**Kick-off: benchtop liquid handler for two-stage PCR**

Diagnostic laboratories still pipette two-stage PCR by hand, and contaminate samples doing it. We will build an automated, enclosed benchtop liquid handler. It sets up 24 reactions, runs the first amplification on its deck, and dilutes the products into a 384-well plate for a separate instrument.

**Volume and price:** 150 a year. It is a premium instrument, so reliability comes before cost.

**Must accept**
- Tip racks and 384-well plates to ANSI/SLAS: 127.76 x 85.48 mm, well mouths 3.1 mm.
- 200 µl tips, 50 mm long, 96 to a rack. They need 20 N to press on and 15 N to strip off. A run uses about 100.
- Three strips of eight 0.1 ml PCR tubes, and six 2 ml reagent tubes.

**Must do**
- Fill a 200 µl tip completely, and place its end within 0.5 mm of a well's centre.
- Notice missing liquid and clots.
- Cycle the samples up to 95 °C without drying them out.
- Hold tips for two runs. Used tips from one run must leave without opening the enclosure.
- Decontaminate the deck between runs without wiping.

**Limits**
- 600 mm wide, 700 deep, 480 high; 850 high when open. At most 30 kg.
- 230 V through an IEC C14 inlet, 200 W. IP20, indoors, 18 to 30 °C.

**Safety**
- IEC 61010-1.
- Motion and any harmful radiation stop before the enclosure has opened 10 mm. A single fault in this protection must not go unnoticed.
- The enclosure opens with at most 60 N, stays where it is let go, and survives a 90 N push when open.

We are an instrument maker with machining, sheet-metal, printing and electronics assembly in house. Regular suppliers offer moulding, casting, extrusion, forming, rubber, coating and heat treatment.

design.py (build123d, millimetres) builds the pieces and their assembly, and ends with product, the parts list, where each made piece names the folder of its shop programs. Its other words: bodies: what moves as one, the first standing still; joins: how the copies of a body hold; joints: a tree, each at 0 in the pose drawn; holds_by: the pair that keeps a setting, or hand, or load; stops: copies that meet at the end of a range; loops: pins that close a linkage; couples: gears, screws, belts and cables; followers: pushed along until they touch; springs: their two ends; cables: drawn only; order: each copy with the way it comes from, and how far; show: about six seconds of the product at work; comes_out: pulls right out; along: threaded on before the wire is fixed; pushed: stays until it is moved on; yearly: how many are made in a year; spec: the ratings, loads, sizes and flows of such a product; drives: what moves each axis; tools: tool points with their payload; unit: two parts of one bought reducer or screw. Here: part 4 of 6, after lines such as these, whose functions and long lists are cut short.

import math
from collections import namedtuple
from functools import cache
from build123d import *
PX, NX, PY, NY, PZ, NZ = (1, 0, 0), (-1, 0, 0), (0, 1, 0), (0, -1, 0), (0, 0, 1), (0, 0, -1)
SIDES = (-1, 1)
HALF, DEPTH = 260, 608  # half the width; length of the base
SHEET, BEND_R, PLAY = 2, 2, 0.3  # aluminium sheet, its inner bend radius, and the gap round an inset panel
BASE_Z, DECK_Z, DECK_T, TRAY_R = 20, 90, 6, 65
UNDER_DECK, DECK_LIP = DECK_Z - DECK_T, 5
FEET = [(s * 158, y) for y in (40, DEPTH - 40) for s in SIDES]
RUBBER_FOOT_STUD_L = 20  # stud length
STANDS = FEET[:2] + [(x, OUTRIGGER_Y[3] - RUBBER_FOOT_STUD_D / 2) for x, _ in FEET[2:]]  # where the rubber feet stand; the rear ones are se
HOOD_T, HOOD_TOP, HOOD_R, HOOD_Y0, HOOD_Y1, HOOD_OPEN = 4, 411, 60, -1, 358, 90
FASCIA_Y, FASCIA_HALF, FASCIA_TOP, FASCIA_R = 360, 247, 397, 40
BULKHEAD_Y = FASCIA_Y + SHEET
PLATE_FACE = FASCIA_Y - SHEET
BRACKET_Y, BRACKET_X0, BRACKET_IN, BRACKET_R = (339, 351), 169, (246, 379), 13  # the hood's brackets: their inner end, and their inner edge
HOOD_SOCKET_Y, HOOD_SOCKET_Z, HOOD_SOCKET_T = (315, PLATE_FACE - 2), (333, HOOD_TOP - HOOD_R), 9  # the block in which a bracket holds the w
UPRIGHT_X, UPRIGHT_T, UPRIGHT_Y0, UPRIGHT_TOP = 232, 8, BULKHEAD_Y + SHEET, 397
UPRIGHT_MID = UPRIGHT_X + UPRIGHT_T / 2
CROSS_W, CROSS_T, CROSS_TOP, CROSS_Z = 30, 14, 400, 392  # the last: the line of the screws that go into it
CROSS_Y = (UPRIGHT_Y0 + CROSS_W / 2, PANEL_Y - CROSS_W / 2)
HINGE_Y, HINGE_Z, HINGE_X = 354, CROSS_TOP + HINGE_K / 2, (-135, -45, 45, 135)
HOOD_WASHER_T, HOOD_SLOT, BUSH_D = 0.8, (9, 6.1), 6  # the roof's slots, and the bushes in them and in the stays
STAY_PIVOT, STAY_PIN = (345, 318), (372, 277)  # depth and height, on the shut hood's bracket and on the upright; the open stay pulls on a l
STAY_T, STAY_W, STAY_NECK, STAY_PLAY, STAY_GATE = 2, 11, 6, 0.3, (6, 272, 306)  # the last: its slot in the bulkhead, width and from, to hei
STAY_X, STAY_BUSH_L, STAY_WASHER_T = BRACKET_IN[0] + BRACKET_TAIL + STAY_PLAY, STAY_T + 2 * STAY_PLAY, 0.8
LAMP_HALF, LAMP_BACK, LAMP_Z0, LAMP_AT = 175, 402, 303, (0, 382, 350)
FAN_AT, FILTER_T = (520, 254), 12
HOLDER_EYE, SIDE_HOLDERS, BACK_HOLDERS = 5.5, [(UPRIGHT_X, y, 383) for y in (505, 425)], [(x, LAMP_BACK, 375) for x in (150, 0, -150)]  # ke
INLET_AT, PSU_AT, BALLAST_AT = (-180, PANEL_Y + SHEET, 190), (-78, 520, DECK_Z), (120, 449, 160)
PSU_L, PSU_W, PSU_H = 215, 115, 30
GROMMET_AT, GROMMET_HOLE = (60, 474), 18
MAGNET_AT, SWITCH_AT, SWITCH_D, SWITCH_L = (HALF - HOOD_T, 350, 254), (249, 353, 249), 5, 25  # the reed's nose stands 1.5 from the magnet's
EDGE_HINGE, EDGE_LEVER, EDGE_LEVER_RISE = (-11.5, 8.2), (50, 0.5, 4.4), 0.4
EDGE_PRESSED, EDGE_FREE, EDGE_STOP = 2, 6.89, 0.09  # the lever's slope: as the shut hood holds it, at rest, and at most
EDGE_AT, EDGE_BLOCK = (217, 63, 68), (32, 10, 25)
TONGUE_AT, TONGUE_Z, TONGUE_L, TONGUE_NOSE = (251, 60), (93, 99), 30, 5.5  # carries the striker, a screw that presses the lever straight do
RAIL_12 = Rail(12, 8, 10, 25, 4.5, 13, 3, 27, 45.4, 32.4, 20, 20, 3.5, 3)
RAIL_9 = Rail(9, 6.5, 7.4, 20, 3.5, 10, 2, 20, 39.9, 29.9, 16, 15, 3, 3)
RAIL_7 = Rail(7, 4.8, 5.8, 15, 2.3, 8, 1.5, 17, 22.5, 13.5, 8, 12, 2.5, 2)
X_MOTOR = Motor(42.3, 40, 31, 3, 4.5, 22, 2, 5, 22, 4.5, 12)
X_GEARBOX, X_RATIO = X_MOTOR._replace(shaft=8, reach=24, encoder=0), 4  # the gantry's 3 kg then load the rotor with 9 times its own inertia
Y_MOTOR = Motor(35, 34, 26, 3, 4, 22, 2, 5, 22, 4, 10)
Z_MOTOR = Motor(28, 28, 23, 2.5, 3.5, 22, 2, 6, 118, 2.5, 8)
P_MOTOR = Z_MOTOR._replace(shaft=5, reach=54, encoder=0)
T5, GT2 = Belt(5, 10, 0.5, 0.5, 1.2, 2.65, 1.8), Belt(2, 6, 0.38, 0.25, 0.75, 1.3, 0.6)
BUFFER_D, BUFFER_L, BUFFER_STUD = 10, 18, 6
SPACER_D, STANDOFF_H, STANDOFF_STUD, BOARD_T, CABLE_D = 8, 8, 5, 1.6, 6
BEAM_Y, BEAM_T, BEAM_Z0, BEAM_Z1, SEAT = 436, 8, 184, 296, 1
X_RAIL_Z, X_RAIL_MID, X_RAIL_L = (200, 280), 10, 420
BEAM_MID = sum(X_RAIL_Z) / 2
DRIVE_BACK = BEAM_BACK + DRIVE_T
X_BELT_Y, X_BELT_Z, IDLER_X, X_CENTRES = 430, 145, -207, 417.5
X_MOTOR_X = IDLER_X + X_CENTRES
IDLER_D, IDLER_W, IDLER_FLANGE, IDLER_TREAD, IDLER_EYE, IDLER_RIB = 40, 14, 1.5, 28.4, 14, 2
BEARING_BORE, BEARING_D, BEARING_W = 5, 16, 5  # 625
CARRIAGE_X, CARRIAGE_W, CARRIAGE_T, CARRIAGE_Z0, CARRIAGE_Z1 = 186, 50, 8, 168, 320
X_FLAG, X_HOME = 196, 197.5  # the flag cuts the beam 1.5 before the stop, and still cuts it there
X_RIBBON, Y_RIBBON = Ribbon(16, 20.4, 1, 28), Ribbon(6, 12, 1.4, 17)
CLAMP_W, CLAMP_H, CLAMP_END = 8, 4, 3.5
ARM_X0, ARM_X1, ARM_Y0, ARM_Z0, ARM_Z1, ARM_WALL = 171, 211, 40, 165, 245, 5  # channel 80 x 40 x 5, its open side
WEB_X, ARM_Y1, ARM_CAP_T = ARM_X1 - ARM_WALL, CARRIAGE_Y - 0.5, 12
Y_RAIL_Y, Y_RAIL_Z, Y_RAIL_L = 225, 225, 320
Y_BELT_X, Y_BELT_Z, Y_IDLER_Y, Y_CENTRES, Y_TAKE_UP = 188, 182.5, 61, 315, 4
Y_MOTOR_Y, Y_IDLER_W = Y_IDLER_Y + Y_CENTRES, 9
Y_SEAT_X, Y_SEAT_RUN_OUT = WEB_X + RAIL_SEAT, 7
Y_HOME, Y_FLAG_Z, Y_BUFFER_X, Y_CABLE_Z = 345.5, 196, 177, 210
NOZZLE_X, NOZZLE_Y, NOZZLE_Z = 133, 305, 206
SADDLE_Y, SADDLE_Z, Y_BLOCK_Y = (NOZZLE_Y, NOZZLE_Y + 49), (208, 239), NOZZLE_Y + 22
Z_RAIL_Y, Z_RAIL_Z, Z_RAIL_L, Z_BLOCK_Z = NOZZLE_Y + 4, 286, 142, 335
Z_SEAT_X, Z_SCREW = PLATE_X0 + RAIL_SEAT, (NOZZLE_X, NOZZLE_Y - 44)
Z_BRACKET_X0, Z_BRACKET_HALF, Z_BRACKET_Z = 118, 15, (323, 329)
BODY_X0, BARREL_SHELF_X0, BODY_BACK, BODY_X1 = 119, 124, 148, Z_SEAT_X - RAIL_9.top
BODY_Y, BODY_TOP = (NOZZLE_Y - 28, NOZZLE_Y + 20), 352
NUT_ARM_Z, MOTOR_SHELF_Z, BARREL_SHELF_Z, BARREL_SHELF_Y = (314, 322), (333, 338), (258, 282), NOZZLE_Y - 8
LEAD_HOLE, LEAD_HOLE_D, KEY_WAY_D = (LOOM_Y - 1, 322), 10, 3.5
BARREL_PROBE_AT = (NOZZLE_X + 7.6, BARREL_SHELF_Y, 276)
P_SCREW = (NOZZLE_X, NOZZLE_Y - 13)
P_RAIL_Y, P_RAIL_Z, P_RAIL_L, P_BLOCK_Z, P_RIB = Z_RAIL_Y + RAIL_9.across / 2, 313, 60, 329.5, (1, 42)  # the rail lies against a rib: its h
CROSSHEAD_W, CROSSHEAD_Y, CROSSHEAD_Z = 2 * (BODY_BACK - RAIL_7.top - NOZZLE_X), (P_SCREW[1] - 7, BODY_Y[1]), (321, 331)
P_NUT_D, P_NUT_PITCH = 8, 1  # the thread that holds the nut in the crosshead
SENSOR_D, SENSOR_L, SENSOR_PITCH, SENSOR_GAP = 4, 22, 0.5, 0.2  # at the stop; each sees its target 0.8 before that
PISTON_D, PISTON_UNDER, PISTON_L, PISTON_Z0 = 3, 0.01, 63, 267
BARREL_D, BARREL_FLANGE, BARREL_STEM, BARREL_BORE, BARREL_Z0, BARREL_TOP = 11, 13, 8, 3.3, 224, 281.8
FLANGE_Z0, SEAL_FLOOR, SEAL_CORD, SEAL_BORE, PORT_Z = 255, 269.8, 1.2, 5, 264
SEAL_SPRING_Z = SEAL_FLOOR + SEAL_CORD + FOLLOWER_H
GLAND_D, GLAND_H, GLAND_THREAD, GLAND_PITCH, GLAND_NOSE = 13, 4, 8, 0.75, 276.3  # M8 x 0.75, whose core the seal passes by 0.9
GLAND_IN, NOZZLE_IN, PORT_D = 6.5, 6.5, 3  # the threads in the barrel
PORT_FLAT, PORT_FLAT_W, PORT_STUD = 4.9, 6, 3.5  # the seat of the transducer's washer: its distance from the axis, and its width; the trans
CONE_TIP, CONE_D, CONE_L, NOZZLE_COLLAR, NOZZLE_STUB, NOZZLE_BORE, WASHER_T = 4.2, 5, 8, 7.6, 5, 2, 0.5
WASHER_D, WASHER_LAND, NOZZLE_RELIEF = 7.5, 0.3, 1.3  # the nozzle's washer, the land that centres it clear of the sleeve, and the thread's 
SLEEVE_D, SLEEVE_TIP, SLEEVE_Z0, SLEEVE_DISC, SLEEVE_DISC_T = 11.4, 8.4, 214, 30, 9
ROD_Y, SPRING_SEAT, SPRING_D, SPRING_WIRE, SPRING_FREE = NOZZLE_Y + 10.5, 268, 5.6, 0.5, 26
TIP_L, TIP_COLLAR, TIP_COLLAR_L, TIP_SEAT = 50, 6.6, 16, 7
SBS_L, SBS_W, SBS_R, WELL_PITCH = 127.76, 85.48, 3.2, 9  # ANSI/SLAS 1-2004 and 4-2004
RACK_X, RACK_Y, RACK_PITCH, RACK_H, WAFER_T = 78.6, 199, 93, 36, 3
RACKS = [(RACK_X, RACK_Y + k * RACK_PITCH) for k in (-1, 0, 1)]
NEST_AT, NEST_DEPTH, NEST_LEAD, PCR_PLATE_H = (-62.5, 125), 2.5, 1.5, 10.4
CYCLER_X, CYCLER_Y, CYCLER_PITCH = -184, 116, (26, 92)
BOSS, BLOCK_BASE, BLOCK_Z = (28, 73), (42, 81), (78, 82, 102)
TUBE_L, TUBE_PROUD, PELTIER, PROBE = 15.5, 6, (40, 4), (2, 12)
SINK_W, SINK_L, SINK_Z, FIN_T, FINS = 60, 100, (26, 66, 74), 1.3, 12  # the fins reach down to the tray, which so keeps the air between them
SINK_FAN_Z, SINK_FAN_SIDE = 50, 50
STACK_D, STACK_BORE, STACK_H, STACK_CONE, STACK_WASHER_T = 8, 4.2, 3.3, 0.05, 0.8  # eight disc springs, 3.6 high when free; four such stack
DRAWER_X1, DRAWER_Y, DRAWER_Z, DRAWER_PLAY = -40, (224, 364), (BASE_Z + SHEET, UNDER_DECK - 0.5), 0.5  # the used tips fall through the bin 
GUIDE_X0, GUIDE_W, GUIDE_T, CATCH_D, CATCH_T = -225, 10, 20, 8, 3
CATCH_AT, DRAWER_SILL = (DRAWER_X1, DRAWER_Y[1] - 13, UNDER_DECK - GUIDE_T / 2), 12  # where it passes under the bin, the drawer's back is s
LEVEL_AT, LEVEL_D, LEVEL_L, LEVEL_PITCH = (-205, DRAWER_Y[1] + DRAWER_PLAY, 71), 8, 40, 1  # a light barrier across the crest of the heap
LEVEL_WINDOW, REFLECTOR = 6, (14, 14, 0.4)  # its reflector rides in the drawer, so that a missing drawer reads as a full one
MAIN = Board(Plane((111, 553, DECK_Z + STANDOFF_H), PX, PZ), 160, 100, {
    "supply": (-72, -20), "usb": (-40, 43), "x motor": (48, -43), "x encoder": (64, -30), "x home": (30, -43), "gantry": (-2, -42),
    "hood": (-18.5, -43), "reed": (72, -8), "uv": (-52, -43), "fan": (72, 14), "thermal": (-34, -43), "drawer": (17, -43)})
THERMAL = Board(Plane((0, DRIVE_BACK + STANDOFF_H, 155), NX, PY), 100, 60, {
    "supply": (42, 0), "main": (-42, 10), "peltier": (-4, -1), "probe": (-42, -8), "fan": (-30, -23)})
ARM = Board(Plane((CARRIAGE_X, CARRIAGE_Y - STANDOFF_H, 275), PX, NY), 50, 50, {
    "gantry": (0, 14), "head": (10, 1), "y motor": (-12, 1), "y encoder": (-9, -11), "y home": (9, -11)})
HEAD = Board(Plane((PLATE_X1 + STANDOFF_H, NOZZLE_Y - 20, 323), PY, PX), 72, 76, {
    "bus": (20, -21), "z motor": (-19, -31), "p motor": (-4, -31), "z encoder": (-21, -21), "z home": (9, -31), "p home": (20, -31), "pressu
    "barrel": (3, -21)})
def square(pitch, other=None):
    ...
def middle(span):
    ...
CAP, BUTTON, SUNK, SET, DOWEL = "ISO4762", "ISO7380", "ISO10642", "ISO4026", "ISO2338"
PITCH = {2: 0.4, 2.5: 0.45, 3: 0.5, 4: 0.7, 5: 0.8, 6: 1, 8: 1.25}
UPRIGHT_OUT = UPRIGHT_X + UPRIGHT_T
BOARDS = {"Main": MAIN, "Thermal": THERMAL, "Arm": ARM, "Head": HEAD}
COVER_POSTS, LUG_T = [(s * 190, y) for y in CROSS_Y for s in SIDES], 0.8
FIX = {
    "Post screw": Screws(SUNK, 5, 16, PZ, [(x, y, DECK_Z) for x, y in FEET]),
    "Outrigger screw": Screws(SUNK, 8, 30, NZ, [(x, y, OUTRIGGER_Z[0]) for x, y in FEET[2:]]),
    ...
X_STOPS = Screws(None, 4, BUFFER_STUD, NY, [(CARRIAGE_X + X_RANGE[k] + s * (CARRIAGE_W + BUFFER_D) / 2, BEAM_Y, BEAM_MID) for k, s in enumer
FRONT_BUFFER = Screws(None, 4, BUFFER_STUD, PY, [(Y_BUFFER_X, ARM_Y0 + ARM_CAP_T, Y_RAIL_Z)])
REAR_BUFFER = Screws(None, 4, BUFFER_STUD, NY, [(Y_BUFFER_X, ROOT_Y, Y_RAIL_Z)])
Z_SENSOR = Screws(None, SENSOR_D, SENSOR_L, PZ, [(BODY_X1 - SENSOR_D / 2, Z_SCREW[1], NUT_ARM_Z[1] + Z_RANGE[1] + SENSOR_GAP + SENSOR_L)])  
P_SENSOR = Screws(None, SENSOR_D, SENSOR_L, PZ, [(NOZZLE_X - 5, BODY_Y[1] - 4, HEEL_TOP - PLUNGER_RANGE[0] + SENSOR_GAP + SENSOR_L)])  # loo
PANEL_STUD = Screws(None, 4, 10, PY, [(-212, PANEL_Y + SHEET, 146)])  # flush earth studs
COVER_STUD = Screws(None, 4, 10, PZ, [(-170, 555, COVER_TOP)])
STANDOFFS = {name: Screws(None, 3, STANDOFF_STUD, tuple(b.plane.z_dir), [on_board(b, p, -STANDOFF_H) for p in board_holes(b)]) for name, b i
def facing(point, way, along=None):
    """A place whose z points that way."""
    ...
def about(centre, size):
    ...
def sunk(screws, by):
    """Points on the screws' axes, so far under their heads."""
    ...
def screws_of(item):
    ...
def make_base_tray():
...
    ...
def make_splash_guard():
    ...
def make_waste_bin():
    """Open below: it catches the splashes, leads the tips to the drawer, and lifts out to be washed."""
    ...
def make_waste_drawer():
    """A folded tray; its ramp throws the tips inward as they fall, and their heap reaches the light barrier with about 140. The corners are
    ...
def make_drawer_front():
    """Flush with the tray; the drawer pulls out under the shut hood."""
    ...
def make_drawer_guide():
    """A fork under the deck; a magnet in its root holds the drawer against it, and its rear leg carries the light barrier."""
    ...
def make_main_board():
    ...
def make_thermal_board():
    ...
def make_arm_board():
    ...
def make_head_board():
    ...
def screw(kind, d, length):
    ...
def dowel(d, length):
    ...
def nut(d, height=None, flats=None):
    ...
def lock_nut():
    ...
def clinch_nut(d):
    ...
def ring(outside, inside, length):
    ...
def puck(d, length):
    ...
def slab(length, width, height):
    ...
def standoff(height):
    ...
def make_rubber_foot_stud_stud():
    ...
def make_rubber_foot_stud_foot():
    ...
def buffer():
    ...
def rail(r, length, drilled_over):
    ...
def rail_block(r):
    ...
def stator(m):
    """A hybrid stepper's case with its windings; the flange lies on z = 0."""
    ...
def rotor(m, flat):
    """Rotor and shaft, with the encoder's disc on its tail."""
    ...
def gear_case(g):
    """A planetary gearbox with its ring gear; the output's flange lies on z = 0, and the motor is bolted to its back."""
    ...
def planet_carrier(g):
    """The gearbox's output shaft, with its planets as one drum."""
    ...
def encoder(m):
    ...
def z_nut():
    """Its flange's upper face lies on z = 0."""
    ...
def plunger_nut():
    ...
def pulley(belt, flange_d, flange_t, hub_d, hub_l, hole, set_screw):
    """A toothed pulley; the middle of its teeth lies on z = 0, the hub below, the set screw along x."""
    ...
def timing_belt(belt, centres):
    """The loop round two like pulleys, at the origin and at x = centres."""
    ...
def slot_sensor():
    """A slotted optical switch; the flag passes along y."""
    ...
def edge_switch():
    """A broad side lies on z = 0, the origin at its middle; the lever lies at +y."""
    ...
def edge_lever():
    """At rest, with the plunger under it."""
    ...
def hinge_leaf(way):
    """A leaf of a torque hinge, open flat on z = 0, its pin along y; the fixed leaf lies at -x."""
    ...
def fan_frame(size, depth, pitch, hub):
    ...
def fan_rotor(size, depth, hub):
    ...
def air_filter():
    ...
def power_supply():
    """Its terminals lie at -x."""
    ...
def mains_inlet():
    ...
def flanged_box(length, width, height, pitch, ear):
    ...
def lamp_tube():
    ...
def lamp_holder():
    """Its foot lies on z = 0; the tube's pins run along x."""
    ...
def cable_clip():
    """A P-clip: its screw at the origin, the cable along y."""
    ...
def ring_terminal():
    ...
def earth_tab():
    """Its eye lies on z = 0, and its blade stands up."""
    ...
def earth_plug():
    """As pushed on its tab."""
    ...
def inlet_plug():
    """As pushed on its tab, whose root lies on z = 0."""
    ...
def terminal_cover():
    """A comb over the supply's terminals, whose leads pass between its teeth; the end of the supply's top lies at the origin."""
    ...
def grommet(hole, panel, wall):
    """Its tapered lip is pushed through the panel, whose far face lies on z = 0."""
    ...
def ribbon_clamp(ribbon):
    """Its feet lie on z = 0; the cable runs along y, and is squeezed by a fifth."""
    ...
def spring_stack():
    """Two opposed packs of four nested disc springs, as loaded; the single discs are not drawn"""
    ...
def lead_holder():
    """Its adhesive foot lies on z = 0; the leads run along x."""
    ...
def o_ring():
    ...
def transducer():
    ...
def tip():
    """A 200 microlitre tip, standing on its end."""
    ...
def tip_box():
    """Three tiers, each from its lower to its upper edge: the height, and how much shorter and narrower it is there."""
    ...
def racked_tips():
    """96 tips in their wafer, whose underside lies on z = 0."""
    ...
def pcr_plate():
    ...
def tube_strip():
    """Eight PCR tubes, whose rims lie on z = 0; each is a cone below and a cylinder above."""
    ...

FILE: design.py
def fitted(name):
    """Every copy of one set of fasteners."""
    s = FIX[name]
    if s.kind == DOWEL:
        return [facing(p, s.way) * dowel(s.d, s.length) for p in sunk(s, s.length)]
    return [facing(p, s.way) * screw(s.kind, s.d, s.length) for p in s.points]


def seated(screws, part, by=0.0, turn_round=False):
    """A part on the axis of each of these screws, so far under its head."""
    s = screws_of(screws)
    return [facing(p, tuple(-Vector(s.way)) if turn_round else s.way) * part for p in sunk(s, by)]


def clamping(name, ribbon):
    """The clamp under this pair of screws."""
    a, b = map(Vector, sunk(FIX[name], CLAMP_H))
    return facing((a + b) / 2, FIX[name].way, tuple(b - a)) * ribbon_clamp(ribbon)


HERE = Location()
NOZZLE_AXIS = Pos(NOZZLE_X, NOZZLE_Y, 0)
X_GEARBOX_AT = facing((X_MOTOR_X, DRIVE_BACK, X_BELT_Z), NY, NZ)
X_MOTOR_AT = X_GEARBOX_AT * Pos(0, 0, -X_GEARBOX.length)
Y_MOTOR_AT = facing((Y_BELT_X, Y_MOTOR_Y, ARM_Z0), PZ, NX)
Z_MOTOR_AT = facing((*Z_SCREW, Z_BRACKET_Z[1]), NZ)
P_MOTOR_AT = facing((*P_SCREW, MOTOR_SHELF_Z[1]), NZ)
IDLER_BACK = X_BELT_Y + IDLER_W / 2
Y_IDLER_Z = about(Y_BELT_Z, Y_IDLER_W)

HINGES = [facing((x, HINGE_Y, CROSS_TOP), PZ, NY) for x in HINGE_X]
CASE_FAN_AT = facing((UPRIGHT_X - 25, *FAN_AT), PX)
SINK_FAN_AT = facing((CYCLER_X, CYCLER_Y + SINK_L / 2 + 15, SINK_FAN_Z), NY)
STUDS = [facing(PANEL_STUD.points[0], NY, PX), facing(COVER_STUD.points[0], NZ, NY)]
INLET_PLUGS = [facing((INLET_AT[0] + x, INLET_AT[1] - 24, INLET_AT[2] + z), NY) for x, z in ((7, 14), (-7, 14), (0, -15.5))]
EARTH_SEATS = [Pos(p) for p in sunk(FIX["Earth screw"], LUG_T)]
EDGE_SWITCH_AT = facing(EDGE_AT, NY)
EDGE_LEVER_AT = EDGE_SWITCH_AT * Pos(*EDGE_HINGE) * Rot(0, 0, EDGE_PRESSED - EDGE_FREE) * Pos(*EDGE_HINGE).inverse()  # as the shut hood holds it
STAY_SCREWS, STAY_PINS = ("Left stay screw", "Right stay screw"), ("Left stay pin", "Right stay pin")
PORT = (NOZZLE_X, NOZZLE_Y - PORT_FLAT, PORT_Z)
SINK_CUT_OUT, BLOCK_CUT_OUT = (CYCLER_X + SINK_W / 2, CYCLER_Y + 24, middle(SINK_Z[1:])), (CYCLER_X + BLOCK_BASE[0] / 2, CYCLER_Y - 20, middle(BLOCK_Z))
X_PULLEY, Y_PULLEY, Y_IDLER = (T5, 36, 1.5, 23, 6, X_GEARBOX.shaft, 4), (GT2, 16, 1, 16, 7, 5, 3), (GT2, 18, 0.8, 0, 0, 8, 0)

if __name__ == "__main__":
    end_cap, post, upright, cross_beam, corner = make_end_cap(), make_post(), make_upright(), make_cross_beam(), make_corner_bracket()
    locator, cover_post, corner_plate, stay = make_rack_locator(), make_cover_post(), make_corner_plate(), make_stay()
    assembly = Compound(children=[
        HERE * make_deck(),  # Deck-1
        HERE * make_base_tray(),  # Base tray-1
        *[place * end_cap for place in (HERE, Location((0, DEPTH, 0), (0, 0, 180)))],  # End cap
        *[Pos(x, y, BASE_Z + SHEET) * post for x, y in FEET],  # Post
        *[Pos(x, 0, 0) * make_outrigger() for x in (-2 * FEET[3][0], 0)],  # Outrigger
        *[Pos(x, y, BASE_Z) * make_rubber_foot_stud_foot() for x, y in STANDS],  # Foot
        *[Pos(x, y, BASE_Z) * make_rubber_foot_stud_stud() for x, y in STANDS],  # Foot stud
        *[Pos(x, 0, 0) * upright for x in (-2 * UPRIGHT_MID, 0)],  # Upright
        *[Pos(0, y - CROSS_Y[0], 0) * cross_beam for y in CROSS_Y],  # Cross beam
        HERE * make_bulkhead(),  # Bulkhead-1
        HERE * make_fascia(),  # Fascia-1
        *[place * corner_plate for place in (Location((0, FASCIA_Y + PLATE_FACE, 0), (0, 0, 180)), HERE)],  # Corner plate
        *[place * corner for place in (Location((0, sum(BRACKET_Y), 0), (0, 0, 180)), HERE)],  # Corner bracket
        HERE * make_rear_panel(),  # Rear panel-1
        HERE * make_rear_cover(),  # Rear cover-1
        HERE * make_side_strip(),  # Side strip-1
        HERE * make_left_side_strip(),  # Left side strip-1
        *[Pos(x, y, CROSS_TOP) * cover_post for x, y in COVER_POSTS],  # Cover post
        HERE * make_baffle(),  # Baffle-1
        *[place * puck(4, PANEL_STUD.length) for place in STUDS],  # Earth stud
        *[place * Pos(0, 0, SHEET) * ring_terminal() for place in STUDS],  # Stud terminal
        *[place * Pos(0, 0, SHEET + LUG_T) * lock_nut() for place in STUDS],  # Earth nut
        *seated("Fascia side screw", clinch_nut(4), 2 * SHEET, True),  # Fascia nut
        HERE * make_hood_shell(),  # Hood shell-1
        HERE * make_hood_front(),  # Hood front-1
        HERE * make_hinge_bar(),  # Hinge bar-1
        *seated("Hood screw", ring(9, 4.3, HOOD_WASHER_T), HOOD_WASHER_T),  # Hood washer
        HERE * make_hood_tongue(),  # Hood tongue-1
        *[facing((*TONGUE_AT, z), way, PY) * nut(4) for z, way in zip(TONGUE_Z, (NZ, PZ))],  # Striker nut
        *seated("Hood screw", ring(BUSH_D, 4.2, HOOD_T), HOOD_WASHER_T + HOOD_T),  # Hood bush
        *[place * make_hood_socket() for place in (Location((0, 0, sum(HOOD_SOCKET_Z)), (0, 180, 0)), HERE)],  # Hood socket
        *[facing((s * (STAY_X + STAY_T / 2) - STAY_T / 2, *STAY_PIVOT), PX, STAY_WAY) * stay for s in SIDES],  # Stay
        *[part for name in STAY_SCREWS for part in seated(name, ring(BUSH_D, 4.2, STAY_BUSH_L), STAY_BUSH_L)],  # Stay pivot bush
        *[part for name in STAY_PINS for part in seated(name, ring(9, 4.3, STAY_WASHER_T), STAY_WASHER_T)],  # Stay washer
        *[part for name in STAY_PINS for part in seated(name, ring(BUSH_D, 4.2, STAY_BUSH_L), STAY_WASHER_T + STAY_BUSH_L)],  # Stay pin bush
        *[facing((s * UPRIGHT_OUT, *STAY_PIN), (s, 0, 0)) * ring(10, 4.2, STAY_X - STAY_PLAY - UPRIGHT_OUT) for s in SIDES],  # Stay spacer
        HERE * make_switch_block(),  # Switch block-1
        EDGE_SWITCH_AT * edge_switch(),  # Edge switch-1
        EDGE_LEVER_AT * edge_lever(),  # Edge switch lever-1
        *[place * hinge_leaf(-1) for place in HINGES],  # Fixed leaf
        *[place * hinge_leaf(1) for place in HINGES],  # Moving leaf
        facing(MAGNET_AT, NX) * puck(10, 3),  # Hood magnet-1
        facing(SWITCH_AT, PY) * puck(SWITCH_D, SWITCH_L),  # Hood switch-1
        *[facing((SWITCH_AT[0], y, SWITCH_AT[2]), way, PZ) * nut(SWITCH_D, 2.5) for y, way in ((BULKHEAD_Y, NY), (UPRIGHT_Y0, PY))],  # Hood switch nut
        HERE * make_lamp_housing(),  # Lamp housing-1
        *seated("Lamp housing screw", clinch_nut(3), CROSS_T + SHEET, True),  # Lamp housing nut
        facing(LAMP_AT, PX, PZ) * lamp_tube(),  # UV tube-1
        *seated("Lamp holder screw", lamp_holder(), SHEET, True),  # Lamp holder
        *[facing(p, NX) * lead_holder() for p in SIDE_HOLDERS],  # Side holder
        *[facing(p, PY) * lead_holder() for p in BACK_HOLDERS],  # Back holder
        facing(BALLAST_AT, PY) * flanged_box(70, 28, 20, 80, 2),  # Ballast-1
        CASE_FAN_AT * fan_frame(120, 25, 105, 42),  # Case fan-1
        CASE_FAN_AT * fan_rotor(120, 25, 42),  # Case fan rotor-1
        facing((UPRIGHT_OUT, *FAN_AT), PX) * air_filter(),  # Air filter-1
        *seated("Fan screw", lock_nut(), FILTER_T + UPRIGHT_T + 25, True),  # Fan nut
        Pos(PSU_AT) * power_supply(),  # Power supply-1
        Pos(PSU_AT[0] - PSU_L / 2, PSU_AT[1], DECK_Z + PSU_H) * terminal_cover(),  # Terminal cover-1
        facing(INLET_AT, PY, NX) * mains_inlet(),  # Mains inlet-1
        *[place * inlet_plug() for place in INLET_PLUGS],  # Inlet plug
        *seated("Inlet screw", nut(3), 3 + SHEET, True),  # Inlet nut
        *[place * ring_terminal() for place in EARTH_SEATS[:2]],  # Earth terminal
        *[place * earth_tab() for place in EARTH_SEATS[2:]],  # Earth tab
        *[place * earth_plug() for place in EARTH_SEATS[2:]],  # Earth plug
        Pos(*GROMMET_AT, UNDER_DECK) * grommet(GROMMET_HOLE, DECK_T, 2),  # Deck grommet-1
        Location(MAIN.plane) * make_main_board(),  # Main board-1
        Location(THERMAL.plane) * make_thermal_board(),  # Thermal board-1
        Location(ARM.plane) * make_arm_board(),  # Arm board-1
        Location(HEAD.plane) * make_head_board(),  # Head board-1
        *seated(STANDOFFS["Main"], standoff(STANDOFF_H)),  # Main standoff
        *seated(STANDOFFS["Thermal"], standoff(STANDOFF_H)),  # Thermal standoff
        *seated(STANDOFFS["Arm"], standoff(STANDOFF_H)),  # Arm standoff
        *seated(STANDOFFS["Head"], standoff(STANDOFF_H)),  # Head standoff
        HERE * make_x_beam(),  # X beam-1
        HERE * make_drive_plate(),  # Drive plate-1
        *[facing((X_RAIL_MID, BEAM_Y + SEAT, z), NY) * rail(RAIL_12, X_RAIL_L, X_RAIL_L) for z in X_RAIL_Z],  # X rail
        *[facing((CARRIAGE_X, BEAM_Y + SEAT, z), NY) * rail_block(RAIL_12) for z in X_RAIL_Z],  # X block
        *seated(X_STOPS, buffer()),  # X stop
        X_GEARBOX_AT * gear_case(X_GEARBOX),  # X gearbox-1
        X_GEARBOX_AT * planet_carrier(X_GEARBOX),  # X output shaft-1
        X_MOTOR_AT * stator(X_MOTOR),  # X motor-1
        X_MOTOR_AT * rotor(X_MOTOR, False),  # X rotor-1
        X_MOTOR_AT * Pos(0, 0, -X_MOTOR.length) * encoder(X_MOTOR),  # X encoder-1
        facing((X_MOTOR_X, X_BELT_Y, X_BELT_Z), NY, NZ) * pulley(*X_PULLEY),  # X pulley-1
        facing((X_MOTOR_X, X_BELT_Y, X_BELT_Z), NY, NX) * timing_belt(T5, X_CENTRES),  # X belt-1
        facing((IDLER_X, IDLER_BACK, X_BELT_Z), NY) * make_x_idler(),  # X idler-1
        *[facing((IDLER_X, IDLER_BACK - k * (BEARING_W + IDLER_RIB), X_BELT_Z), NY) * ring(BEARING_D, 8.6, BEARING_W) for k in (0, 1)],  # Idler outer ring
        *[facing((IDLER_X, IDLER_BACK - k * (BEARING_W + IDLER_RIB), X_BELT_Z), NY) * ring(8.5, BEARING_BORE, BEARING_W) for k in (0, 1)],  # Idler inner ring
        facing((IDLER_X, IDLER_BACK - BEARING_W, X_BELT_Z), NY) * ring(SPACER_D, 5.2, IDLER_RIB),  # Bearing spacer-1
        facing((IDLER_X, IDLER_BACK, X_BELT_Z), PY) * ring(SPACER_D, 5.2, DRIVE_BACK - IDLER_BACK),  # X idler spacer-1
        HERE * make_tensioner(),  # Tensioner-1
        facing((X_HOME, BEAM_Y, BEAM_MID), NY, PZ) * slot_sensor(),  # X home sensor-1
        HERE * make_cable_shelf(),  # Cable shelf-1
        clamping("Shelf clamp screw", X_RIBBON),  # Shelf clamp-1
        *seated("Shelf clamp screw", nut(3), CLAMP_H + SHEET, True),  # Shelf clamp nut
        HERE * make_x_carriage(),  # X carriage-1
        HERE * make_x_anvil(),  # X anvil-1
        HERE * make_x_jaw(),  # X jaw-1
        HERE * make_cable_mast(),  # Cable mast-1
        clamping("Mast clamp screw", X_RIBBON),  # Mast clamp-1
        *seated("Mast clamp screw", nut(3), CLAMP_H + SHEET, True),  # Mast clamp nut
        facing(sunk(FIX["Gantry clip screw"], 2)[0], PX, NY) * cable_clip(),  # Gantry clip-1
        HERE * make_arm_root(),  # Arm root-1
        HERE * make_arm(),  # Arm-1
        HERE * make_arm_cap(),  # Arm cap-1
        HERE * make_cable_trough(),  # Cable trough-1
        clamping("Trough clamp screw", Y_RIBBON),  # Trough clamp-1
        *seated("Trough clamp screw", nut(3), CLAMP_H + SHEET, True),  # Trough clamp nut
        *[facing(p, PX, PZ) * cable_clip() for p in sunk(FIX["Arm clip screw"], 2)],  # Arm clip
        facing((Y_SEAT_X, Y_RAIL_Y, Y_RAIL_Z), NX) * rail(RAIL_12, Y_RAIL_L, Y_RAIL_L),  # Y rail-1
        facing((Y_SEAT_X, Y_BLOCK_Y, Y_RAIL_Z), NX) * rail_block(RAIL_12),  # Y block-1
        *seated(FRONT_BUFFER, buffer()) + seated(REAR_BUFFER, buffer()),  # Y buffer
        Y_MOTOR_AT * stator(Y_MOTOR),  # Y motor-1
        Y_MOTOR_AT * rotor(Y_MOTOR, True),  # Y rotor-1
        Y_MOTOR_AT * Pos(0, 0, -Y_MOTOR.length) * encoder(Y_MOTOR),  # Y encoder-1
        facing((Y_BELT_X, Y_MOTOR_Y, Y_BELT_Z), PZ, NX) * pulley(*Y_PULLEY),  # Y pulley-1
        facing((Y_BELT_X, Y_MOTOR_Y, Y_BELT_Z), PZ, NY) * timing_belt(GT2, Y_CENTRES),  # Y belt-1
        Pos(Y_BELT_X, Y_IDLER_Y, Y_BELT_Z) * pulley(*Y_IDLER),  # Y idler-1
        Pos(Y_BELT_X, Y_IDLER_Y, Y_IDLER_Z[0]) * ring(7.94, 5, Y_IDLER_W),  # Y idler hub-1
        HERE * make_y_tensioner(),  # Y tensioner-1
        *seated("Y idler axle", ring(10, 5.3, 1), 1),  # Y idler washer
        Pos(Y_BELT_X, Y_IDLER_Y, Y_IDLER_Z[1]) * ring(SPACER_D, 5.2, ARM_INSIDE[1] - Y_IDLER_Z[1]),  # Upper idler spacer-1
        facing((WEB_X, Y_HOME, Y_FLAG_Z), NX, PZ) * slot_sensor(),  # Y home sensor-1
        HERE * make_y_carriage(),  # Y carriage-1
        HERE * make_y_jaw(),  # Y jaw-1
        HERE * make_head_plate(),  # Head plate-1
        HERE * make_z_bracket(),  # Z bracket-1
        HERE * make_head_cover(),  # Head cover-1
        HERE * make_cable_bracket(),  # Cable bracket-1
        clamping("Head clamp screw", Y_RIBBON),  # Head clamp-1
        *seated("Head clamp screw", nut(3), CLAMP_H + SHEET, True),  # Head clamp nut
        facing((Z_SEAT_X, Z_RAIL_Y, Z_RAIL_Z), NX, PZ) * rail(RAIL_9, Z_RAIL_L, Z_RAIL_L - 10),  # Z rail-1
        facing((Z_SEAT_X, Z_RAIL_Y, Z_BLOCK_Z), NX, PZ) * rail_block(RAIL_9),  # Z block-1
        Z_MOTOR_AT * stator(Z_MOTOR),  # Z motor-1
        Z_MOTOR_AT * rotor(Z_MOTOR, False),  # Z lead screw-1
        Z_MOTOR_AT * Pos(0, 0, -Z_MOTOR.length) * encoder(Z_MOTOR),  # Z encoder-1
        Pos(*Z_SCREW, NUT_ARM_Z[0]) * z_nut(),  # Z nut-1
        *seated(Z_SENSOR, puck(SENSOR_D, SENSOR_L), SENSOR_L),  # Z home sensor
        HERE * make_pipette_body(),  # Pipette body-1
        facing((BODY_BACK, P_RAIL_Y, P_RAIL_Z), NX, PZ) * rail(RAIL_7, P_RAIL_L, P_RAIL_L),  # Plunger rail-1
        facing((BODY_BACK, P_RAIL_Y, P_BLOCK_Z), NX, PZ) * rail_block(RAIL_7),  # Plunger block-1
        facing(sunk(FIX["Pipette clip screw"], 2)[0], PX, PY) * cable_clip(),  # Pipette clip-1
        facing((BODY_BACK, *LEAD_HOLE), PX) * grommet(LEAD_HOLE_D, BODY_X1 - BODY_BACK, 1),  # Pipette grommet-1
        facing(sunk(FIX["Plate clip screw"], 2)[0], NX, NY) * cable_clip(),  # Plate clip-1
        facing(BARREL_PROBE_AT, PY) * puck(*PROBE),  # Barrel probe-1
        P_MOTOR_AT * stator(P_MOTOR),  # Plunger motor-1
        P_MOTOR_AT * rotor(P_MOTOR, False),  # Plunger lead screw-1
        Pos(*P_SCREW, CROSSHEAD_Z[0]) * plunger_nut(),  # Plunger nut-1
        *seated(P_SENSOR, puck(SENSOR_D, SENSOR_L), SENSOR_L),  # Plunger home sensor
        facing((*Z_SENSOR.points[0][:2], Z_BRACKET_Z[1]), PZ, PY) * nut(SENSOR_D, 2),  # Z sensor nut-1
        facing((*P_SENSOR.points[0][:2], BODY_TOP), PZ) * nut(SENSOR_D, 2),  # Plunger sensor nut-1
        HERE * make_crosshead(),  # Crosshead-1
        Pos(NOZZLE_X, NOZZLE_Y, PISTON_Z0) * make_piston(),  # Piston-1
        NOZZLE_AXIS * make_barrel(),  # Barrel-1
        NOZZLE_AXIS * make_gland(),  # Gland-1
        Pos(NOZZLE_X, NOZZLE_Y, SEAL_FLOOR + SEAL_CORD / 2) * o_ring(),  # Piston seal-1
        Pos(NOZZLE_X, NOZZLE_Y, SEAL_FLOOR + SEAL_CORD) * make_seal_follower(),  # Seal follower-1
        Pos(NOZZLE_X, NOZZLE_Y, SEAL_SPRING_Z) * make_seal_spring(),  # Seal spring-1
        facing(PORT, NY) * ring(5, 3.1, WASHER_T),  # Port washer-1
        facing(PORT, NY) * Pos(0, 0, WASHER_T) * transducer(),  # Pressure transducer-1
        NOZZLE_AXIS * make_nozzle(),  # Nozzle-1
        Pos(NOZZLE_X, NOZZLE_Y, NOZZLE_SEAT) * ring(WASHER_D, 5.1, WASHER_T),  # Nozzle washer-1
        NOZZLE_AXIS * make_ejector_sleeve(),  # Ejector sleeve-1
        facing((NOZZLE_X, ROD_Y, FLANGE_Z0 - SLEEVE_DISC_T), NZ) * nut(4),  # Ejector nut-1
        Pos(NOZZLE_X, ROD_Y, SPRING_SEAT) * make_ejector_spring(),  # Ejector spring-1
        Pos(NOZZLE_X, NOZZLE_Y, NOZZLE_Z + TIP_SEAT - TIP_L) * tip(),  # Tip-1
        *[place * locator for place in (HERE, Location((2 * RACK_X, 2 * RACK_Y, 0), (0, 0, 180)))],  # Rack locator
        *[Pos(x, y, DECK_Z) * tip_box() for x, y in RACKS],  # Tip box
        *[Pos(x, y, DECK_Z + RACK_H) * racked_tips() for x, y in RACKS],  # Racked tips
        Pos(*NEST_AT, DECK_Z - NEST_DEPTH) * pcr_plate(),  # PCR plate-1
        HERE * make_cycler_frame(),  # Cycler frame-1
        HERE * make_cycler_block(),  # Cycler block-1
        HERE * make_block_gasket(),  # Block gasket-1
        HERE * make_block_collar(),  # Block collar-1
        *[Pos(CYCLER_X, CYCLER_Y + s * (PELTIER[0] / 2 + 0.2), SINK_Z[2]) * slab(PELTIER[0], *PELTIER) for s in SIDES],  # Peltier module
        HERE * make_module_frame(),  # Module frame-1
        HERE * make_heat_sink(),  # Heat sink-1
        facing(PROBE_AT, NY) * puck(*PROBE),  # Block probe-1
        facing(SINK_CUT_OUT, PX) * slab(20, 7.5, 3.6),  # Sink cut-out-1
        facing(BLOCK_CUT_OUT, PX) * slab(20, 3.6, 7.5),  # Block cut-out-1
        *seated("Cycler screw", ring(9, 4.3, STACK_WASHER_T), STACK_H + 2 * STACK_WASHER_T),  # Lower stack washer
        *seated("Cycler screw", spring_stack(), STACK_H + STACK_WASHER_T),  # Disc stack
        *seated("Cycler screw", ring(9, 4.3, STACK_WASHER_T), STACK_WASHER_T),  # Upper stack washer
        SINK_FAN_AT * fan_frame(SINK_FAN_SIDE, 15, 40, 25),  # Sink fan-1
        SINK_FAN_AT * fan_rotor(SINK_FAN_SIDE, 15, 25),  # Sink fan rotor-1
        *[Pos(CYCLER_X + k * WELL_PITCH, CYCLER_Y, BLOCK_Z[2] + TUBE_PROUD) * tube_strip() for k in (-1, 0, 1)],  # Tube strip
        HERE * make_bin_plinth(),  # Bin plinth-1
        HERE * make_splash_guard(),  # Splash guard-1
        HERE * make_waste_bin(),  # Waste bin-1
        HERE * make_waste_drawer(),  # Waste drawer-1
        HERE * make_drawer_front(),  # Drawer front-1
        HERE * make_drawer_guide(),  # Drawer guide-1
        facing(CATCH_AT, NX) * puck(CATCH_D, CATCH_T),  # Drawer magnet-1
        Pos(DRAWER_PLAY, 0, 0) * facing(CATCH_AT, PX) * puck(CATCH_D, CATCH_T),  # Guide magnet-1
        facing(LEVEL_AT, PY) * puck(LEVEL_D, LEVEL_L),  # Level sensor-1
        facing(LEVEL_AT, PY) * Pos(0, 0, GUIDE_W) * nut(LEVEL_D, 4, 13),  # Level sensor nut-1
        facing((LEVEL_AT[0], DRAWER_Y[0] + SHEET, LEVEL_AT[2]), PY) * slab(*REFLECTOR),  # Reflector-1
        *fitted("Post screw"),  # Post screw
        *fitted("Outrigger screw"),  # Outrigger screw
        *fitted("Cap screw"),  # Cap screw
        *fitted("Upright screw"),  # Upright screw
        *fitted("Upright dowel"),  # Upright dowel
        *fitted("Left frame screw"),  # Left frame screw
        *fitted("Right frame screw"),  # Right frame screw
        *fitted("Left beam dowel"),  # Left beam dowel

        *fitted("Right beam dowel"),  # Right beam dowel
        *fitted("X rail screw"),  # X rail screw
        *fitted("Drive plate screw"),  # Drive plate screw
        *fitted("X motor screw"),  # X motor screw
        *fitted("X pulley screw"),  # X pulley screw
        *fitted("Tensioner screw"),  # Tensioner screw
        *fitted("X idler axle"),  # X idler axle
        *fitted("X home screw"),  # X home screw
        *fitted("X flag"),  # X flag
        *fitted("X block screw"),  # X block screw
        *fitted("X jaw screw"),  # X jaw screw
        *fitted("Root screw"),  # Root screw
        *fitted("Root dowel"),  # Root dowel
        *fitted("Mast screw"),  # Mast screw
        *fitted("Shelf screw"),  # Shelf screw
        *fitted("Shelf clamp screw"),  # Shelf clamp screw
        *fitted("Mast clamp screw"),  # Mast clamp screw
        *fitted("Gantry clip screw"),  # Gantry clip screw
        *fitted("Arm screw"),  # Arm screw
        *fitted("Arm dowel"),  # Arm dowel
        *fitted("Arm clip screw"),  # Arm clip screw
        *fitted("Trough screw"),  # Trough screw
        *fitted("Trough clamp screw"),  # Trough clamp screw
        *fitted("Head clamp screw"),  # Head clamp screw
        *fitted("Upper arm cap screw"),  # Upper arm cap screw
        *fitted("Lower arm cap screw"),  # Lower arm cap screw
        *fitted("Y rail screw"),  # Y rail screw
        *fitted("Y motor screw"),  # Y motor screw
        *fitted("Y pulley screw"),  # Y pulley screw
        *fitted("Y idler axle"),  # Y idler axle
        *fitted("Y pull screw"),  # Y pull screw
        *fitted("Y lock screw"),  # Y lock screw
        *fitted("Y home screw"),  # Y home screw
        *fitted("Y flag"),  # Y flag
        *fitted("Y jaw screw"),  # Y jaw screw
        *fitted("Head screw"),  # Head screw
        *fitted("Head dowel"),  # Head dowel
        *fitted("Z rail screw"),  # Z rail screw
        *fitted("Z stop screw"),  # Z stop screw
        *fitted("Z bracket screw"),  # Z bracket screw
        *fitted("Z bracket dowel"),  # Z bracket dowel
        *fitted("Z motor screw"),  # Z motor screw
        *fitted("Z nut screw"),  # Z nut screw
        *fitted("Body screw"),  # Body screw
        *fitted("Plunger motor screw"),  # Plunger motor screw
        *fitted("Plunger rail screw"),  # Plunger rail screw
        *fitted("Crosshead screw"),  # Crosshead screw
        *fitted("Pipette clip screw"),  # Pipette clip screw
        *fitted("Plate clip screw"),  # Plate clip screw
        *fitted("Cable bracket screw"),  # Cable bracket screw
        *fitted("Piston screw"),  # Piston screw
        *fitted("Ejector rod"),  # Ejector rod
        *fitted("Head cover screw"),  # Head cover screw
        *fitted("Bulkhead screw"),  # Bulkhead screw
        *fitted("Fascia screw"),  # Fascia screw
        *fitted("Fascia side screw"),  # Fascia side screw
        *fitted("Corner screw"),  # Corner screw
        *fitted("Lamp housing screw"),  # Lamp housing screw
        *fitted("Lamp holder screw"),  # Lamp holder screw
        *fitted("Fixed leaf screw"),  # Fixed leaf screw
        *fitted("Moving leaf screw"),  # Moving leaf screw
        *fitted("Hood screw"),  # Hood screw
        *fitted("Hood bracket screw"),  # Hood bracket screw
        *fitted("Left stay screw"),  # Left stay screw
        *fitted("Right stay screw"),  # Right stay screw
        *fitted("Left stay pin"),  # Left stay pin
        *fitted("Right stay pin"),  # Right stay pin
        *fitted("Striker"),  # Striker
        *fitted("Switch block screw"),  # Switch block screw
        *fitted("Edge switch screw"),  # Edge switch screw
        *fitted("Fan screw"),  # Fan screw
        *fitted("Supply screw"),  # Supply screw
        *fitted("Earth screw"),  # Earth screw
        *fitted("Ballast screw"),  # Ballast screw
        *fitted("Panel screw"),  # Panel screw
        *fitted("Inlet screw"),  # Inlet screw
        *fitted("Cover screw"),  # Cover screw
        *fitted("Cover post screw"),  # Cover post screw
        *fitted("Strip screw"),  # Strip screw
        *fitted("Locator screw"),  # Locator screw
        *fitted("Cycler screw"),  # Cycler screw
        *fitted("Cycler frame screw"),  # Cycler frame screw
        *fitted("Sink fan screw"),  # Sink fan screw
        *fitted("Guard screw"),  # Guard screw
        *fitted("Drawer guide screw"),  # Drawer guide screw
        *fitted("Main board screw"),  # Main board screw
        *fitted("Thermal board screw"),  # Thermal board screw
        *fitted("Arm board screw"),  # Arm board screw
        *fitted("Head board screw"),  # Head board screw
    ])

# ================================================================ product
AL, AL_SHEET, POM, STAINLESS = "aluminium 6061-T6", "aluminium 5052-H32", "acetal (POM)", "stainless steel 303"
YELLOW, WHITE, PALE, BLACK, BRIGHT, SMOKE = "#e6b000 paint", "#e4e3e4 paint", "#c9ccd2 paint", "#17171a anodised aluminium", "anodised aluminium", "#16246a clear"
MADE = {
    "Deck": (AL, "#4a4d55 anodised aluminium"), "Base tray": (AL_SHEET, YELLOW), "End cap": ("ABS", YELLOW), "Post": (AL, "aluminium"), "Outrigger": (AL, BLACK),
    "Upright": (AL, BRIGHT), "Cross beam": (AL, BRIGHT), "Bulkhead": (AL_SHEET, PALE), "Fascia": (AL_SHEET, PALE), "Corner bracket": (AL, BRIGHT),
    "Rear panel": (AL_SHEET, WHITE), "Rear cover": (AL_SHEET, WHITE), "Side strip": (POM, "black plastic"), "Left side strip": (POM, "black plastic"),
    "Hood shell": ("acrylic", SMOKE), "Hood front": ("acrylic", SMOKE), "Hood tongue": ("acrylic", SMOKE), "Hinge bar": ("aluminium 7075-T6", BRIGHT), "Lamp housing": (AL_SHEET, BLACK),
    "X beam": (AL, BLACK), "Drive plate": (AL, BRIGHT), "X idler": (POM, "black plastic"), "Tensioner": (AL, BRIGHT), "Cable shelf": (AL_SHEET, BLACK),
    "X carriage": (AL, BLACK), "X anvil": (AL, BLACK), "X jaw": (AL, BLACK), "Cable mast": (AL_SHEET, BLACK),
    "Arm root": (AL, BLACK), "Arm": (AL, BLACK), "Arm cap": (AL, BLACK), "Y carriage": (AL, BLACK), "Y jaw": (AL, BLACK), "Y tensioner": (AL, BLACK),
    "Head plate": (AL, BLACK), "Z bracket": (AL, BLACK), "Head cover": ("PA12", YELLOW), "Pipette body": (AL, BRIGHT), "Crosshead": (AL, BRIGHT), "Cable bracket": (AL_SHEET, BLACK),
    "Piston": ("stainless steel 420", "ground steel"), "Barrel": (STAINLESS, "stainless steel"), "Gland": ("phosphor bronze", "bronze"), "Nozzle": (STAINLESS, "stainless steel"),
    "Ejector sleeve": (POM, "black plastic"), "Ejector spring": ("stainless steel 304", "stainless steel"),
    "Rack locator": (POM, "black plastic"), "Cycler frame": (POM, "black plastic"), "Cycler block": (AL, BLACK), "Block gasket": ("silicone", "black rubber"),
    "Module frame": ("silicone", "black rubber"), "Heat sink": ("aluminium 6063-T6", "aluminium"), "Bin plinth": (POM, "black plastic"), "Splash guard": (POM, "black plastic"), "Waste bin": ("PA12", "black paint"),
    "Cover post": (AL, "aluminium"), "Baffle": ("foam", "black rubber"), "Waste drawer": (AL_SHEET, YELLOW), "Drawer front": (AL_SHEET, YELLOW), "Drawer guide": ("ABS", "black plastic"),
    **{f"{name} board": ("FR4", "green") for name in BOARDS},
    "Corner plate": (AL_SHEET, PALE), "Hood socket": ("acrylic", "clear"), "Stay": ("stainless steel 304", "stainless steel"), "Switch block": (AL, "aluminium"), "Cable trough": (AL_SHEET, BLACK),
    "Seal follower": (POM, "white plastic"), "Seal spring": ("stainless steel 304", "stainless steel"), "Block collar": ("phenolic laminate", "brown plastic"),
}


def thread(male, d, start, end, pitch=None):
    return {"male": male, "d": d, "pitch": pitch or PITCH[d], "from": list(start), "to": list(end)}


THREADS = {
    "Barrel": {"threads": [thread(False, GLAND_THREAD, (0, 0, BARREL_TOP), (0, 0, BARREL_TOP - GLAND_IN), GLAND_PITCH), thread(False, NOZZLE_STUB, (0, 0, BARREL_Z0), (0, 0, BARREL_Z0 + NOZZLE_IN + 1))]},
    "Gland": {"threads": [thread(True, GLAND_THREAD, (0, 0, GLAND_NOSE), (0, 0, GLAND_OUTSIDE[2][1]), GLAND_PITCH)]},
    "Nozzle": {"threads": [thread(True, NOZZLE_STUB, (0, 0, NOZZLE_OUTSIDE[-3][1]), (0, 0, NOZZLE_OUTSIDE[-1][1]))]},
}


def bought(name, material, finish, grams, *threads, **more):
    return {"bought": name, "material": material, "finish": finish, "grams": grams, **({"threads": list(threads)} if threads else {}), **more}


def guide(axis, r, length, rail_grams, block_grams):
    name = f"profile rail and carriage miniature {r.width}, {'standard' if r is RAIL_7 else 'long'}, {length} long"
    holes = [thread(False, r.thread, (x, y, r.top), (x, y, r.top - r.deep)) for x, y in square(r.along, r.across)]
    return {f"{axis} rail": bought(name, "bearing steel", "ground steel", rail_grams), f"{axis} block": bought(name, "bearing steel", "ground steel", block_grams, *holes)}


def flanged(m, name, material, finish, grams):
    return bought(name, material, finish, grams, *[thread(False, m.thread, (x, y, 0), (x, y, -m.deep)) for x, y in square(m.pitch)])


def motor(m, name, grams):
    return flanged(m, name, "laminated steel", "black paint", grams)


def pillar(height):
    return bought(f"male-female hexagon standoff M3 x {height} + {STANDOFF_STUD}", "brass", "nickel", round(0.2 * height + 0.2, 1),
                  thread(True, 3, (0, 0, 0), (0, 0, -STANDOFF_STUD)), thread(False, 3, (0, 0, height), (0, 0, height - 7)))


def fastener(s):
    return {"bought": f"{s.kind} {'' if s.kind == DOWEL else 'M'}{s.d}x{s.length}"}


X_DRIVE = f"NEMA 17 stepper motor 42 x 40, 0.42 N m, 1.5 A, with planetary gearbox {X_RATIO}:1 of 15 arc minutes and optical encoder of 1600 counts"
Y_DRIVE = "NEMA 14 stepper motor 35 x 34, 0.18 N m, 1 A, with optical encoder of 1600 counts"
Z_DRIVE = "lead screw stepper motor NEMA 11, 28 x 28, 0.05 N m, 0.7 A, screw 6 x 4 lead, with acetal nut and optical encoder of 400 counts"
P_DRIVE = "lead screw stepper motor NEMA 11, 28 x 28, 0.05 N m, 0.7 A, screw 5 x 1 lead, with preloaded acetal nut"
EDGE_SWITCH = "lever microswitch V3, long lever 50 mm, 5 A 250 V"
HINGE, LAMP, FOOT = "torque hinge 50 x 50, 2.5 N m, for M5", "UV-C lamp G8T5 8 W with its two G5 holders", "rubber foot with stud 30 x 20, M8 x 20, 39 kg"
CASE_FAN, SINK_FAN, Y_WHEEL = "axial fan 120 x 120 x 25, 24 V 4 W", "axial fan 50 x 50 x 15, 24 V 2 W", "GT2 idler pulley, 20 teeth, on two ball bearings, bore 5"
TIPS, CLIP = "rack of 96 pipette tips, 200 microlitres, ANSI/SLAS footprint", "black nylon loop clamp for a 6 mm cable, 10 wide, M4"
STUD_THREAD = thread(True, 4, (0, 0, 0), (0, 0, -BUFFER_STUD))
LEAD_HOLDER = bought("self-adhesive lead holder 12 x 12, eye 8", "PA6", "black plastic", 0.4)
EARTH_LUG = bought("uninsulated cable lug M4 with toothed ring, 1.5 mm2", "copper", "tin", 1)
STAY_BUSH, HARD_WASHER = bought(f"stainless spacer sleeve 4.2 x {BUSH_D} x {STAY_BUSH_L:g}", STAINLESS, "stainless steel", 0.3), bought("hardened washer 4.3 x 9 x 0.8, 300 HV", "steel", "zinc steel", 0.3)
SLOT_SENSOR = bought("slotted optical switch 5 V, 3.2 gap, with leads", "PC", "black plastic", 2)
ROUND_SENSOR = bought("inductive proximity sensor M4 x 0.5, 22 long, 24 V NPN, 1 mm to all metals", "stainless steel 303", "stainless steel", 2, thread(True, SENSOR_D, (0, 0, 0), (0, 0, SENSOR_L), SENSOR_PITCH))
THERMISTOR = bought("NTC thermistor probe 10 k, interchangeable to 0.1 K, epoxy sleeve 2 x 12", "epoxy", "black plastic", 0.08)
CLAMPS = {"Shelf": X_RIBBON, "Mast": X_RIBBON, "Trough": Y_RIBBON, "Head": Y_RIBBON}
BOUGHT = {
    "Foot": bought(FOOT, "rubber", "black rubber", 13), "Foot stud": bought(FOOT, "zinc steel", "zinc steel", 16, thread(True, 8, (0, 0, 0), (0, 0, RUBBER_FOOT_STUD_L))),
    **{f"{name} standoff": pillar(STANDOFF_H) for name in BOARDS},
    "Fascia nut": {"bought": "CLINCH M4"}, "Lamp housing nut": {"bought": "CLINCH M3"}, "Inlet nut": {"bought": "ISO4032 M3"},
    **{name: {"bought": "ISO4032 M4"} for name in ("Striker nut", "Ejector nut")}, **{name: {"bought": "ISO4035 M4x0.5"} for name in ("Z sensor nut", "Plunger sensor nut")},
    **{f"{name} clamp nut": {"bought": "ISO4032 M3"} for name in CLAMPS},
    **{f"{name} clamp": bought(f"nylon clamp for a flat cable {r.width:g} x {r.thick:g}, two M3 at {r.pitch}", "PA6", "black plastic", round(0.033 * r.pitch + 0.1, 1)) for name, r in CLAMPS.items()},
    "Stay pivot bush": STAY_BUSH, "Stay pin bush": STAY_BUSH, "Stay washer": {"bought": "ISO7089 M4"}, "Stay spacer": bought("aluminium spacer 4.2 x 10 x 9.5", "aluminium", "aluminium", 1.7),
    "Hood bush": bought(f"stainless spacer sleeve 4.2 x {BUSH_D} x {HOOD_T}", STAINLESS, "stainless steel", 0.5),
    "Hood washer": {"bought": "NYLON M4", "finish": "black plastic"}, "Y idler washer": {"bought": "ISO7089 M5"}, "Drawer magnet": {"bought": "MAGNET 8x3"}, "Guide magnet": {"bought": "MAGNET 8x3"},
    "Edge switch": bought(EDGE_SWITCH, "PBT-GF30", "black plastic", 6.1), "Edge switch lever": bought(EDGE_SWITCH, "stainless steel 304", "stainless steel", 1),
    "Fan nut": {"bought": "ISO10511 M4"}, "Earth nut": {"bought": "ISO10511 M4"}, "Earth stud": {"bought": "STUD M4x10"}, "Hood switch nut": {"bought": "ISO4035 M5"},
    "Fixed leaf": bought(HINGE, "zinc die-cast", "satin chrome", 71), "Moving leaf": bought(HINGE, "zinc die-cast", "satin chrome", 49),
    "Hood magnet": {"bought": "MAGNET 10x3", "finish": "black paint"},
    "Hood switch": bought("magnetic reed switch, threaded barrel M5 x 25, 24 V 0.5 A, closed by its magnet", "stainless steel 303", "stainless steel", 3, thread(True, SWITCH_D, (0, 0, 0), (0, 0, SWITCH_L))),
    "UV tube": bought(LAMP, "quartz glass", "clear", 28), "Lamp holder": bought(LAMP, "PC", "white plastic", 5, thread(False, 3, (0, 0, 0), (0, 0, 7))),
    "Ballast": bought("electronic ballast 24 V DC for one 8 W lamp", "aluminium", "aluminium", 55),
    "Case fan": bought(CASE_FAN, "PBT-GF30", "black plastic", 101), "Case fan rotor": bought(CASE_FAN, "PBT-GF30", "dark grey plastic", 70),
    "Sink fan": bought(SINK_FAN, "PBT-GF30", "black plastic", 19), "Sink fan rotor": bought(SINK_FAN, "PBT-GF30", "dark grey plastic", 13),
    "Air filter": bought("dust filter for a 120 mm fan, with a pad behind a snap-on retainer", "PP", "grey plastic", 45),
    "Power supply": bought("enclosed power supply 24 V 200 W, 8.8 A, 215 x 115 x 30", "aluminium", "aluminium", 660, *[thread(False, 4, (x, y, 0), (x, y, 4.5)) for x, y in square(150, 50)]),
    "Mains inlet": bought("IEC appliance inlet with switch and fuse T3.15 A, C14, screwed", "PA6", "black plastic", 30),
    "Inlet plug": bought("push-on spring clip for a 4.8 x 0.8 tab, fully insulated, crimped on 1.5 mm2", "brass", "grey plastic", 1),
    "Terminal cover": bought("self-adhesive terminal cover for the power supply, slotted for its leads", "PC", "clear", 7),
    "Earth terminal": EARTH_LUG, "Stud terminal": EARTH_LUG, "Side holder": LEAD_HOLDER, "Back holder": LEAD_HOLDER,
    "Earth tab": bought("angled earth tab 6.3 x 0.8 with toothed eye M4", "brass", "tin", 1), "Earth plug": bought("push-on spring clip for a 6.3 x 0.8 tab, insulated, crimped on 1.5 mm2", "brass", "#7fae2e plastic", 1),
    "Deck grommet": bought("push-in rubber bush, hole 18, bore 14, wall 6", "rubber", "black rubber", 2),
    "Pipette grommet": bought("push-in rubber bush, hole 10, bore 8, wall 5", "rubber", "black rubber", 0.3),
    **guide("X", RAIL_12, X_RAIL_L, 273, 54), **guide("Y", RAIL_12, Y_RAIL_L, 208, 54), **guide("Z", RAIL_9, Z_RAIL_L, 54, 26), **guide("Plunger", RAIL_7, P_RAIL_L, 13, 10),
    "X stop": bought("stop pin 10 x 18, urethane jacket on a steel core, stud M4 x 6", "steel", "black rubber", 7, STUD_THREAD),
    "Y buffer": bought("rubber buffer 10 x 18 with stud M4 x 6", "rubber", "black rubber", 2.5, STUD_THREAD),
    "X home sensor": SLOT_SENSOR, "Y home sensor": SLOT_SENSOR, "Z home sensor": ROUND_SENSOR, "Plunger home sensor": ROUND_SENSOR,
    "X motor": motor(X_MOTOR, X_DRIVE, 230), "X rotor": bought(X_DRIVE, "steel", "ground steel", 55), "X encoder": bought(X_DRIVE, "PC", "black plastic", 18),
    "X gearbox": flanged(X_GEARBOX, X_DRIVE, "steel", "blackened steel", 230), "X output shaft": bought(X_DRIVE, "steel", "ground steel", 90),
    "Y motor": motor(Y_MOTOR, Y_DRIVE, 135), "Y rotor": bought(Y_DRIVE, "steel", "ground steel", 36), "Y encoder": bought(Y_DRIVE, "PC", "black plastic", 12),
    "Z motor": motor(Z_MOTOR, Z_DRIVE, 78), "Z lead screw": bought(Z_DRIVE, "stainless steel 303", "stainless steel", 42), "Z encoder": bought(Z_DRIVE, "PC", "black plastic", 7),
    "Z nut": bought(Z_DRIVE, POM, "black plastic", 2),
    "Plunger motor": motor(P_MOTOR, P_DRIVE, 78), "Plunger lead screw": bought(P_DRIVE, "stainless steel 303", "stainless steel", 26),
    "Plunger nut": bought(P_DRIVE, POM, "black plastic", 0.5, thread(True, P_NUT_D, (0, 0, 0), (0, 0, 9), P_NUT_PITCH)),
    "X pulley": bought("T5 motor pulley of 20 teeth for a 10 mm belt and an 8 mm shaft with a flat", "aluminium 6061", "aluminium", 33, thread(False, 4, (X_GEARBOX.shaft / 2, 0, -10.5), (11.5, 0, -10.5))),
    "Y pulley": bought("GT2 motor pulley of 20 teeth for a 5 mm shaft with a flat", "aluminium 6061", "aluminium", 6, thread(False, 3, (2.5, 0, -8), (8, 0, -8))),
    "X belt": bought("timing belt T5, 10 wide, polyurethane on steel cords, welded endless, 935 long", "rubber", "white rubber", 22, flexible=True),
    "Y belt": bought("timing belt round-tooth 2 mm, 6 wide, 670 long", "rubber", "black rubber", 5, flexible=True),
    "Idler outer ring": {"bought": "BEARING 625"}, "Idler inner ring": {"bought": "BEARING 625"},
    "Y idler": bought(Y_WHEEL, "aluminium", "aluminium", 3), "Y idler hub": bought(Y_WHEEL, "bearing steel", "ground steel", 2),
    "X idler spacer": bought("aluminium spacer 5.2 x 8 x 12", "aluminium", "aluminium", 1),
    "Upper idler spacer": bought("aluminium spacer tube 5.2 x 8, cut to 53", "aluminium", "aluminium", 4), "Bearing spacer": bought("aluminium spacer 5.2 x 8 x 2", "aluminium", "aluminium", 0.2),
    "Disc stack": bought("stack of eight disc springs DIN 2093 A, 8 x 4.2 x 0.4: two opposed packs of four, 840 N at 0.3 mm", "spring steel 51CrV4", "blackened steel", 0.9),
    "Lower stack washer": HARD_WASHER, "Upper stack washer": HARD_WASHER,
    **{name: bought(CLIP, "PA6", "black plastic", 0.7) for name in ("Gantry clip", "Arm clip", "Pipette clip", "Plate clip")},
    "Piston seal": {"bought": "ORING 3x1.2"}, "Nozzle washer": bought("PTFE washer 5.1 x 7.5 x 0.5", "PTFE", "white plastic", 0.1),
    "Port washer": bought("PTFE washer 3.1 x 5 x 0.5", "PTFE", "white plastic", 0.02),
    "Pressure transducer": bought("miniature pressure transducer M3, 10 kPa either way, 5 V", "stainless steel 303", "stainless steel", 2.5, thread(True, PORT_D, (0, 0, 0), (0, 0, -PORT_STUD))),
    "Tip": bought("pipette tip, 200 microlitres", "PP", "#e8ecf0 plastic", 0.3),
    "Tip box": bought(TIPS, "PP", "#b4b8c0 plastic", 38, prop=True), "Racked tips": bought(TIPS, "PP", "#dfe3e8 plastic", 48, prop=True),
    "PCR plate": bought("384-well PCR plate, ANSI/SLAS footprint", "PP", "white plastic", 26, prop=True),
    "Tube strip": bought("strip of eight PCR tubes, 0.1 mL", "PP", "clear", 1, prop=True),
    "Peltier module": bought("thermoelectric module 40 x 40 x 4, 12 V 5 A", "ceramic", "white ceramic", 22),
    "Block probe": THERMISTOR, "Barrel probe": THERMISTOR,
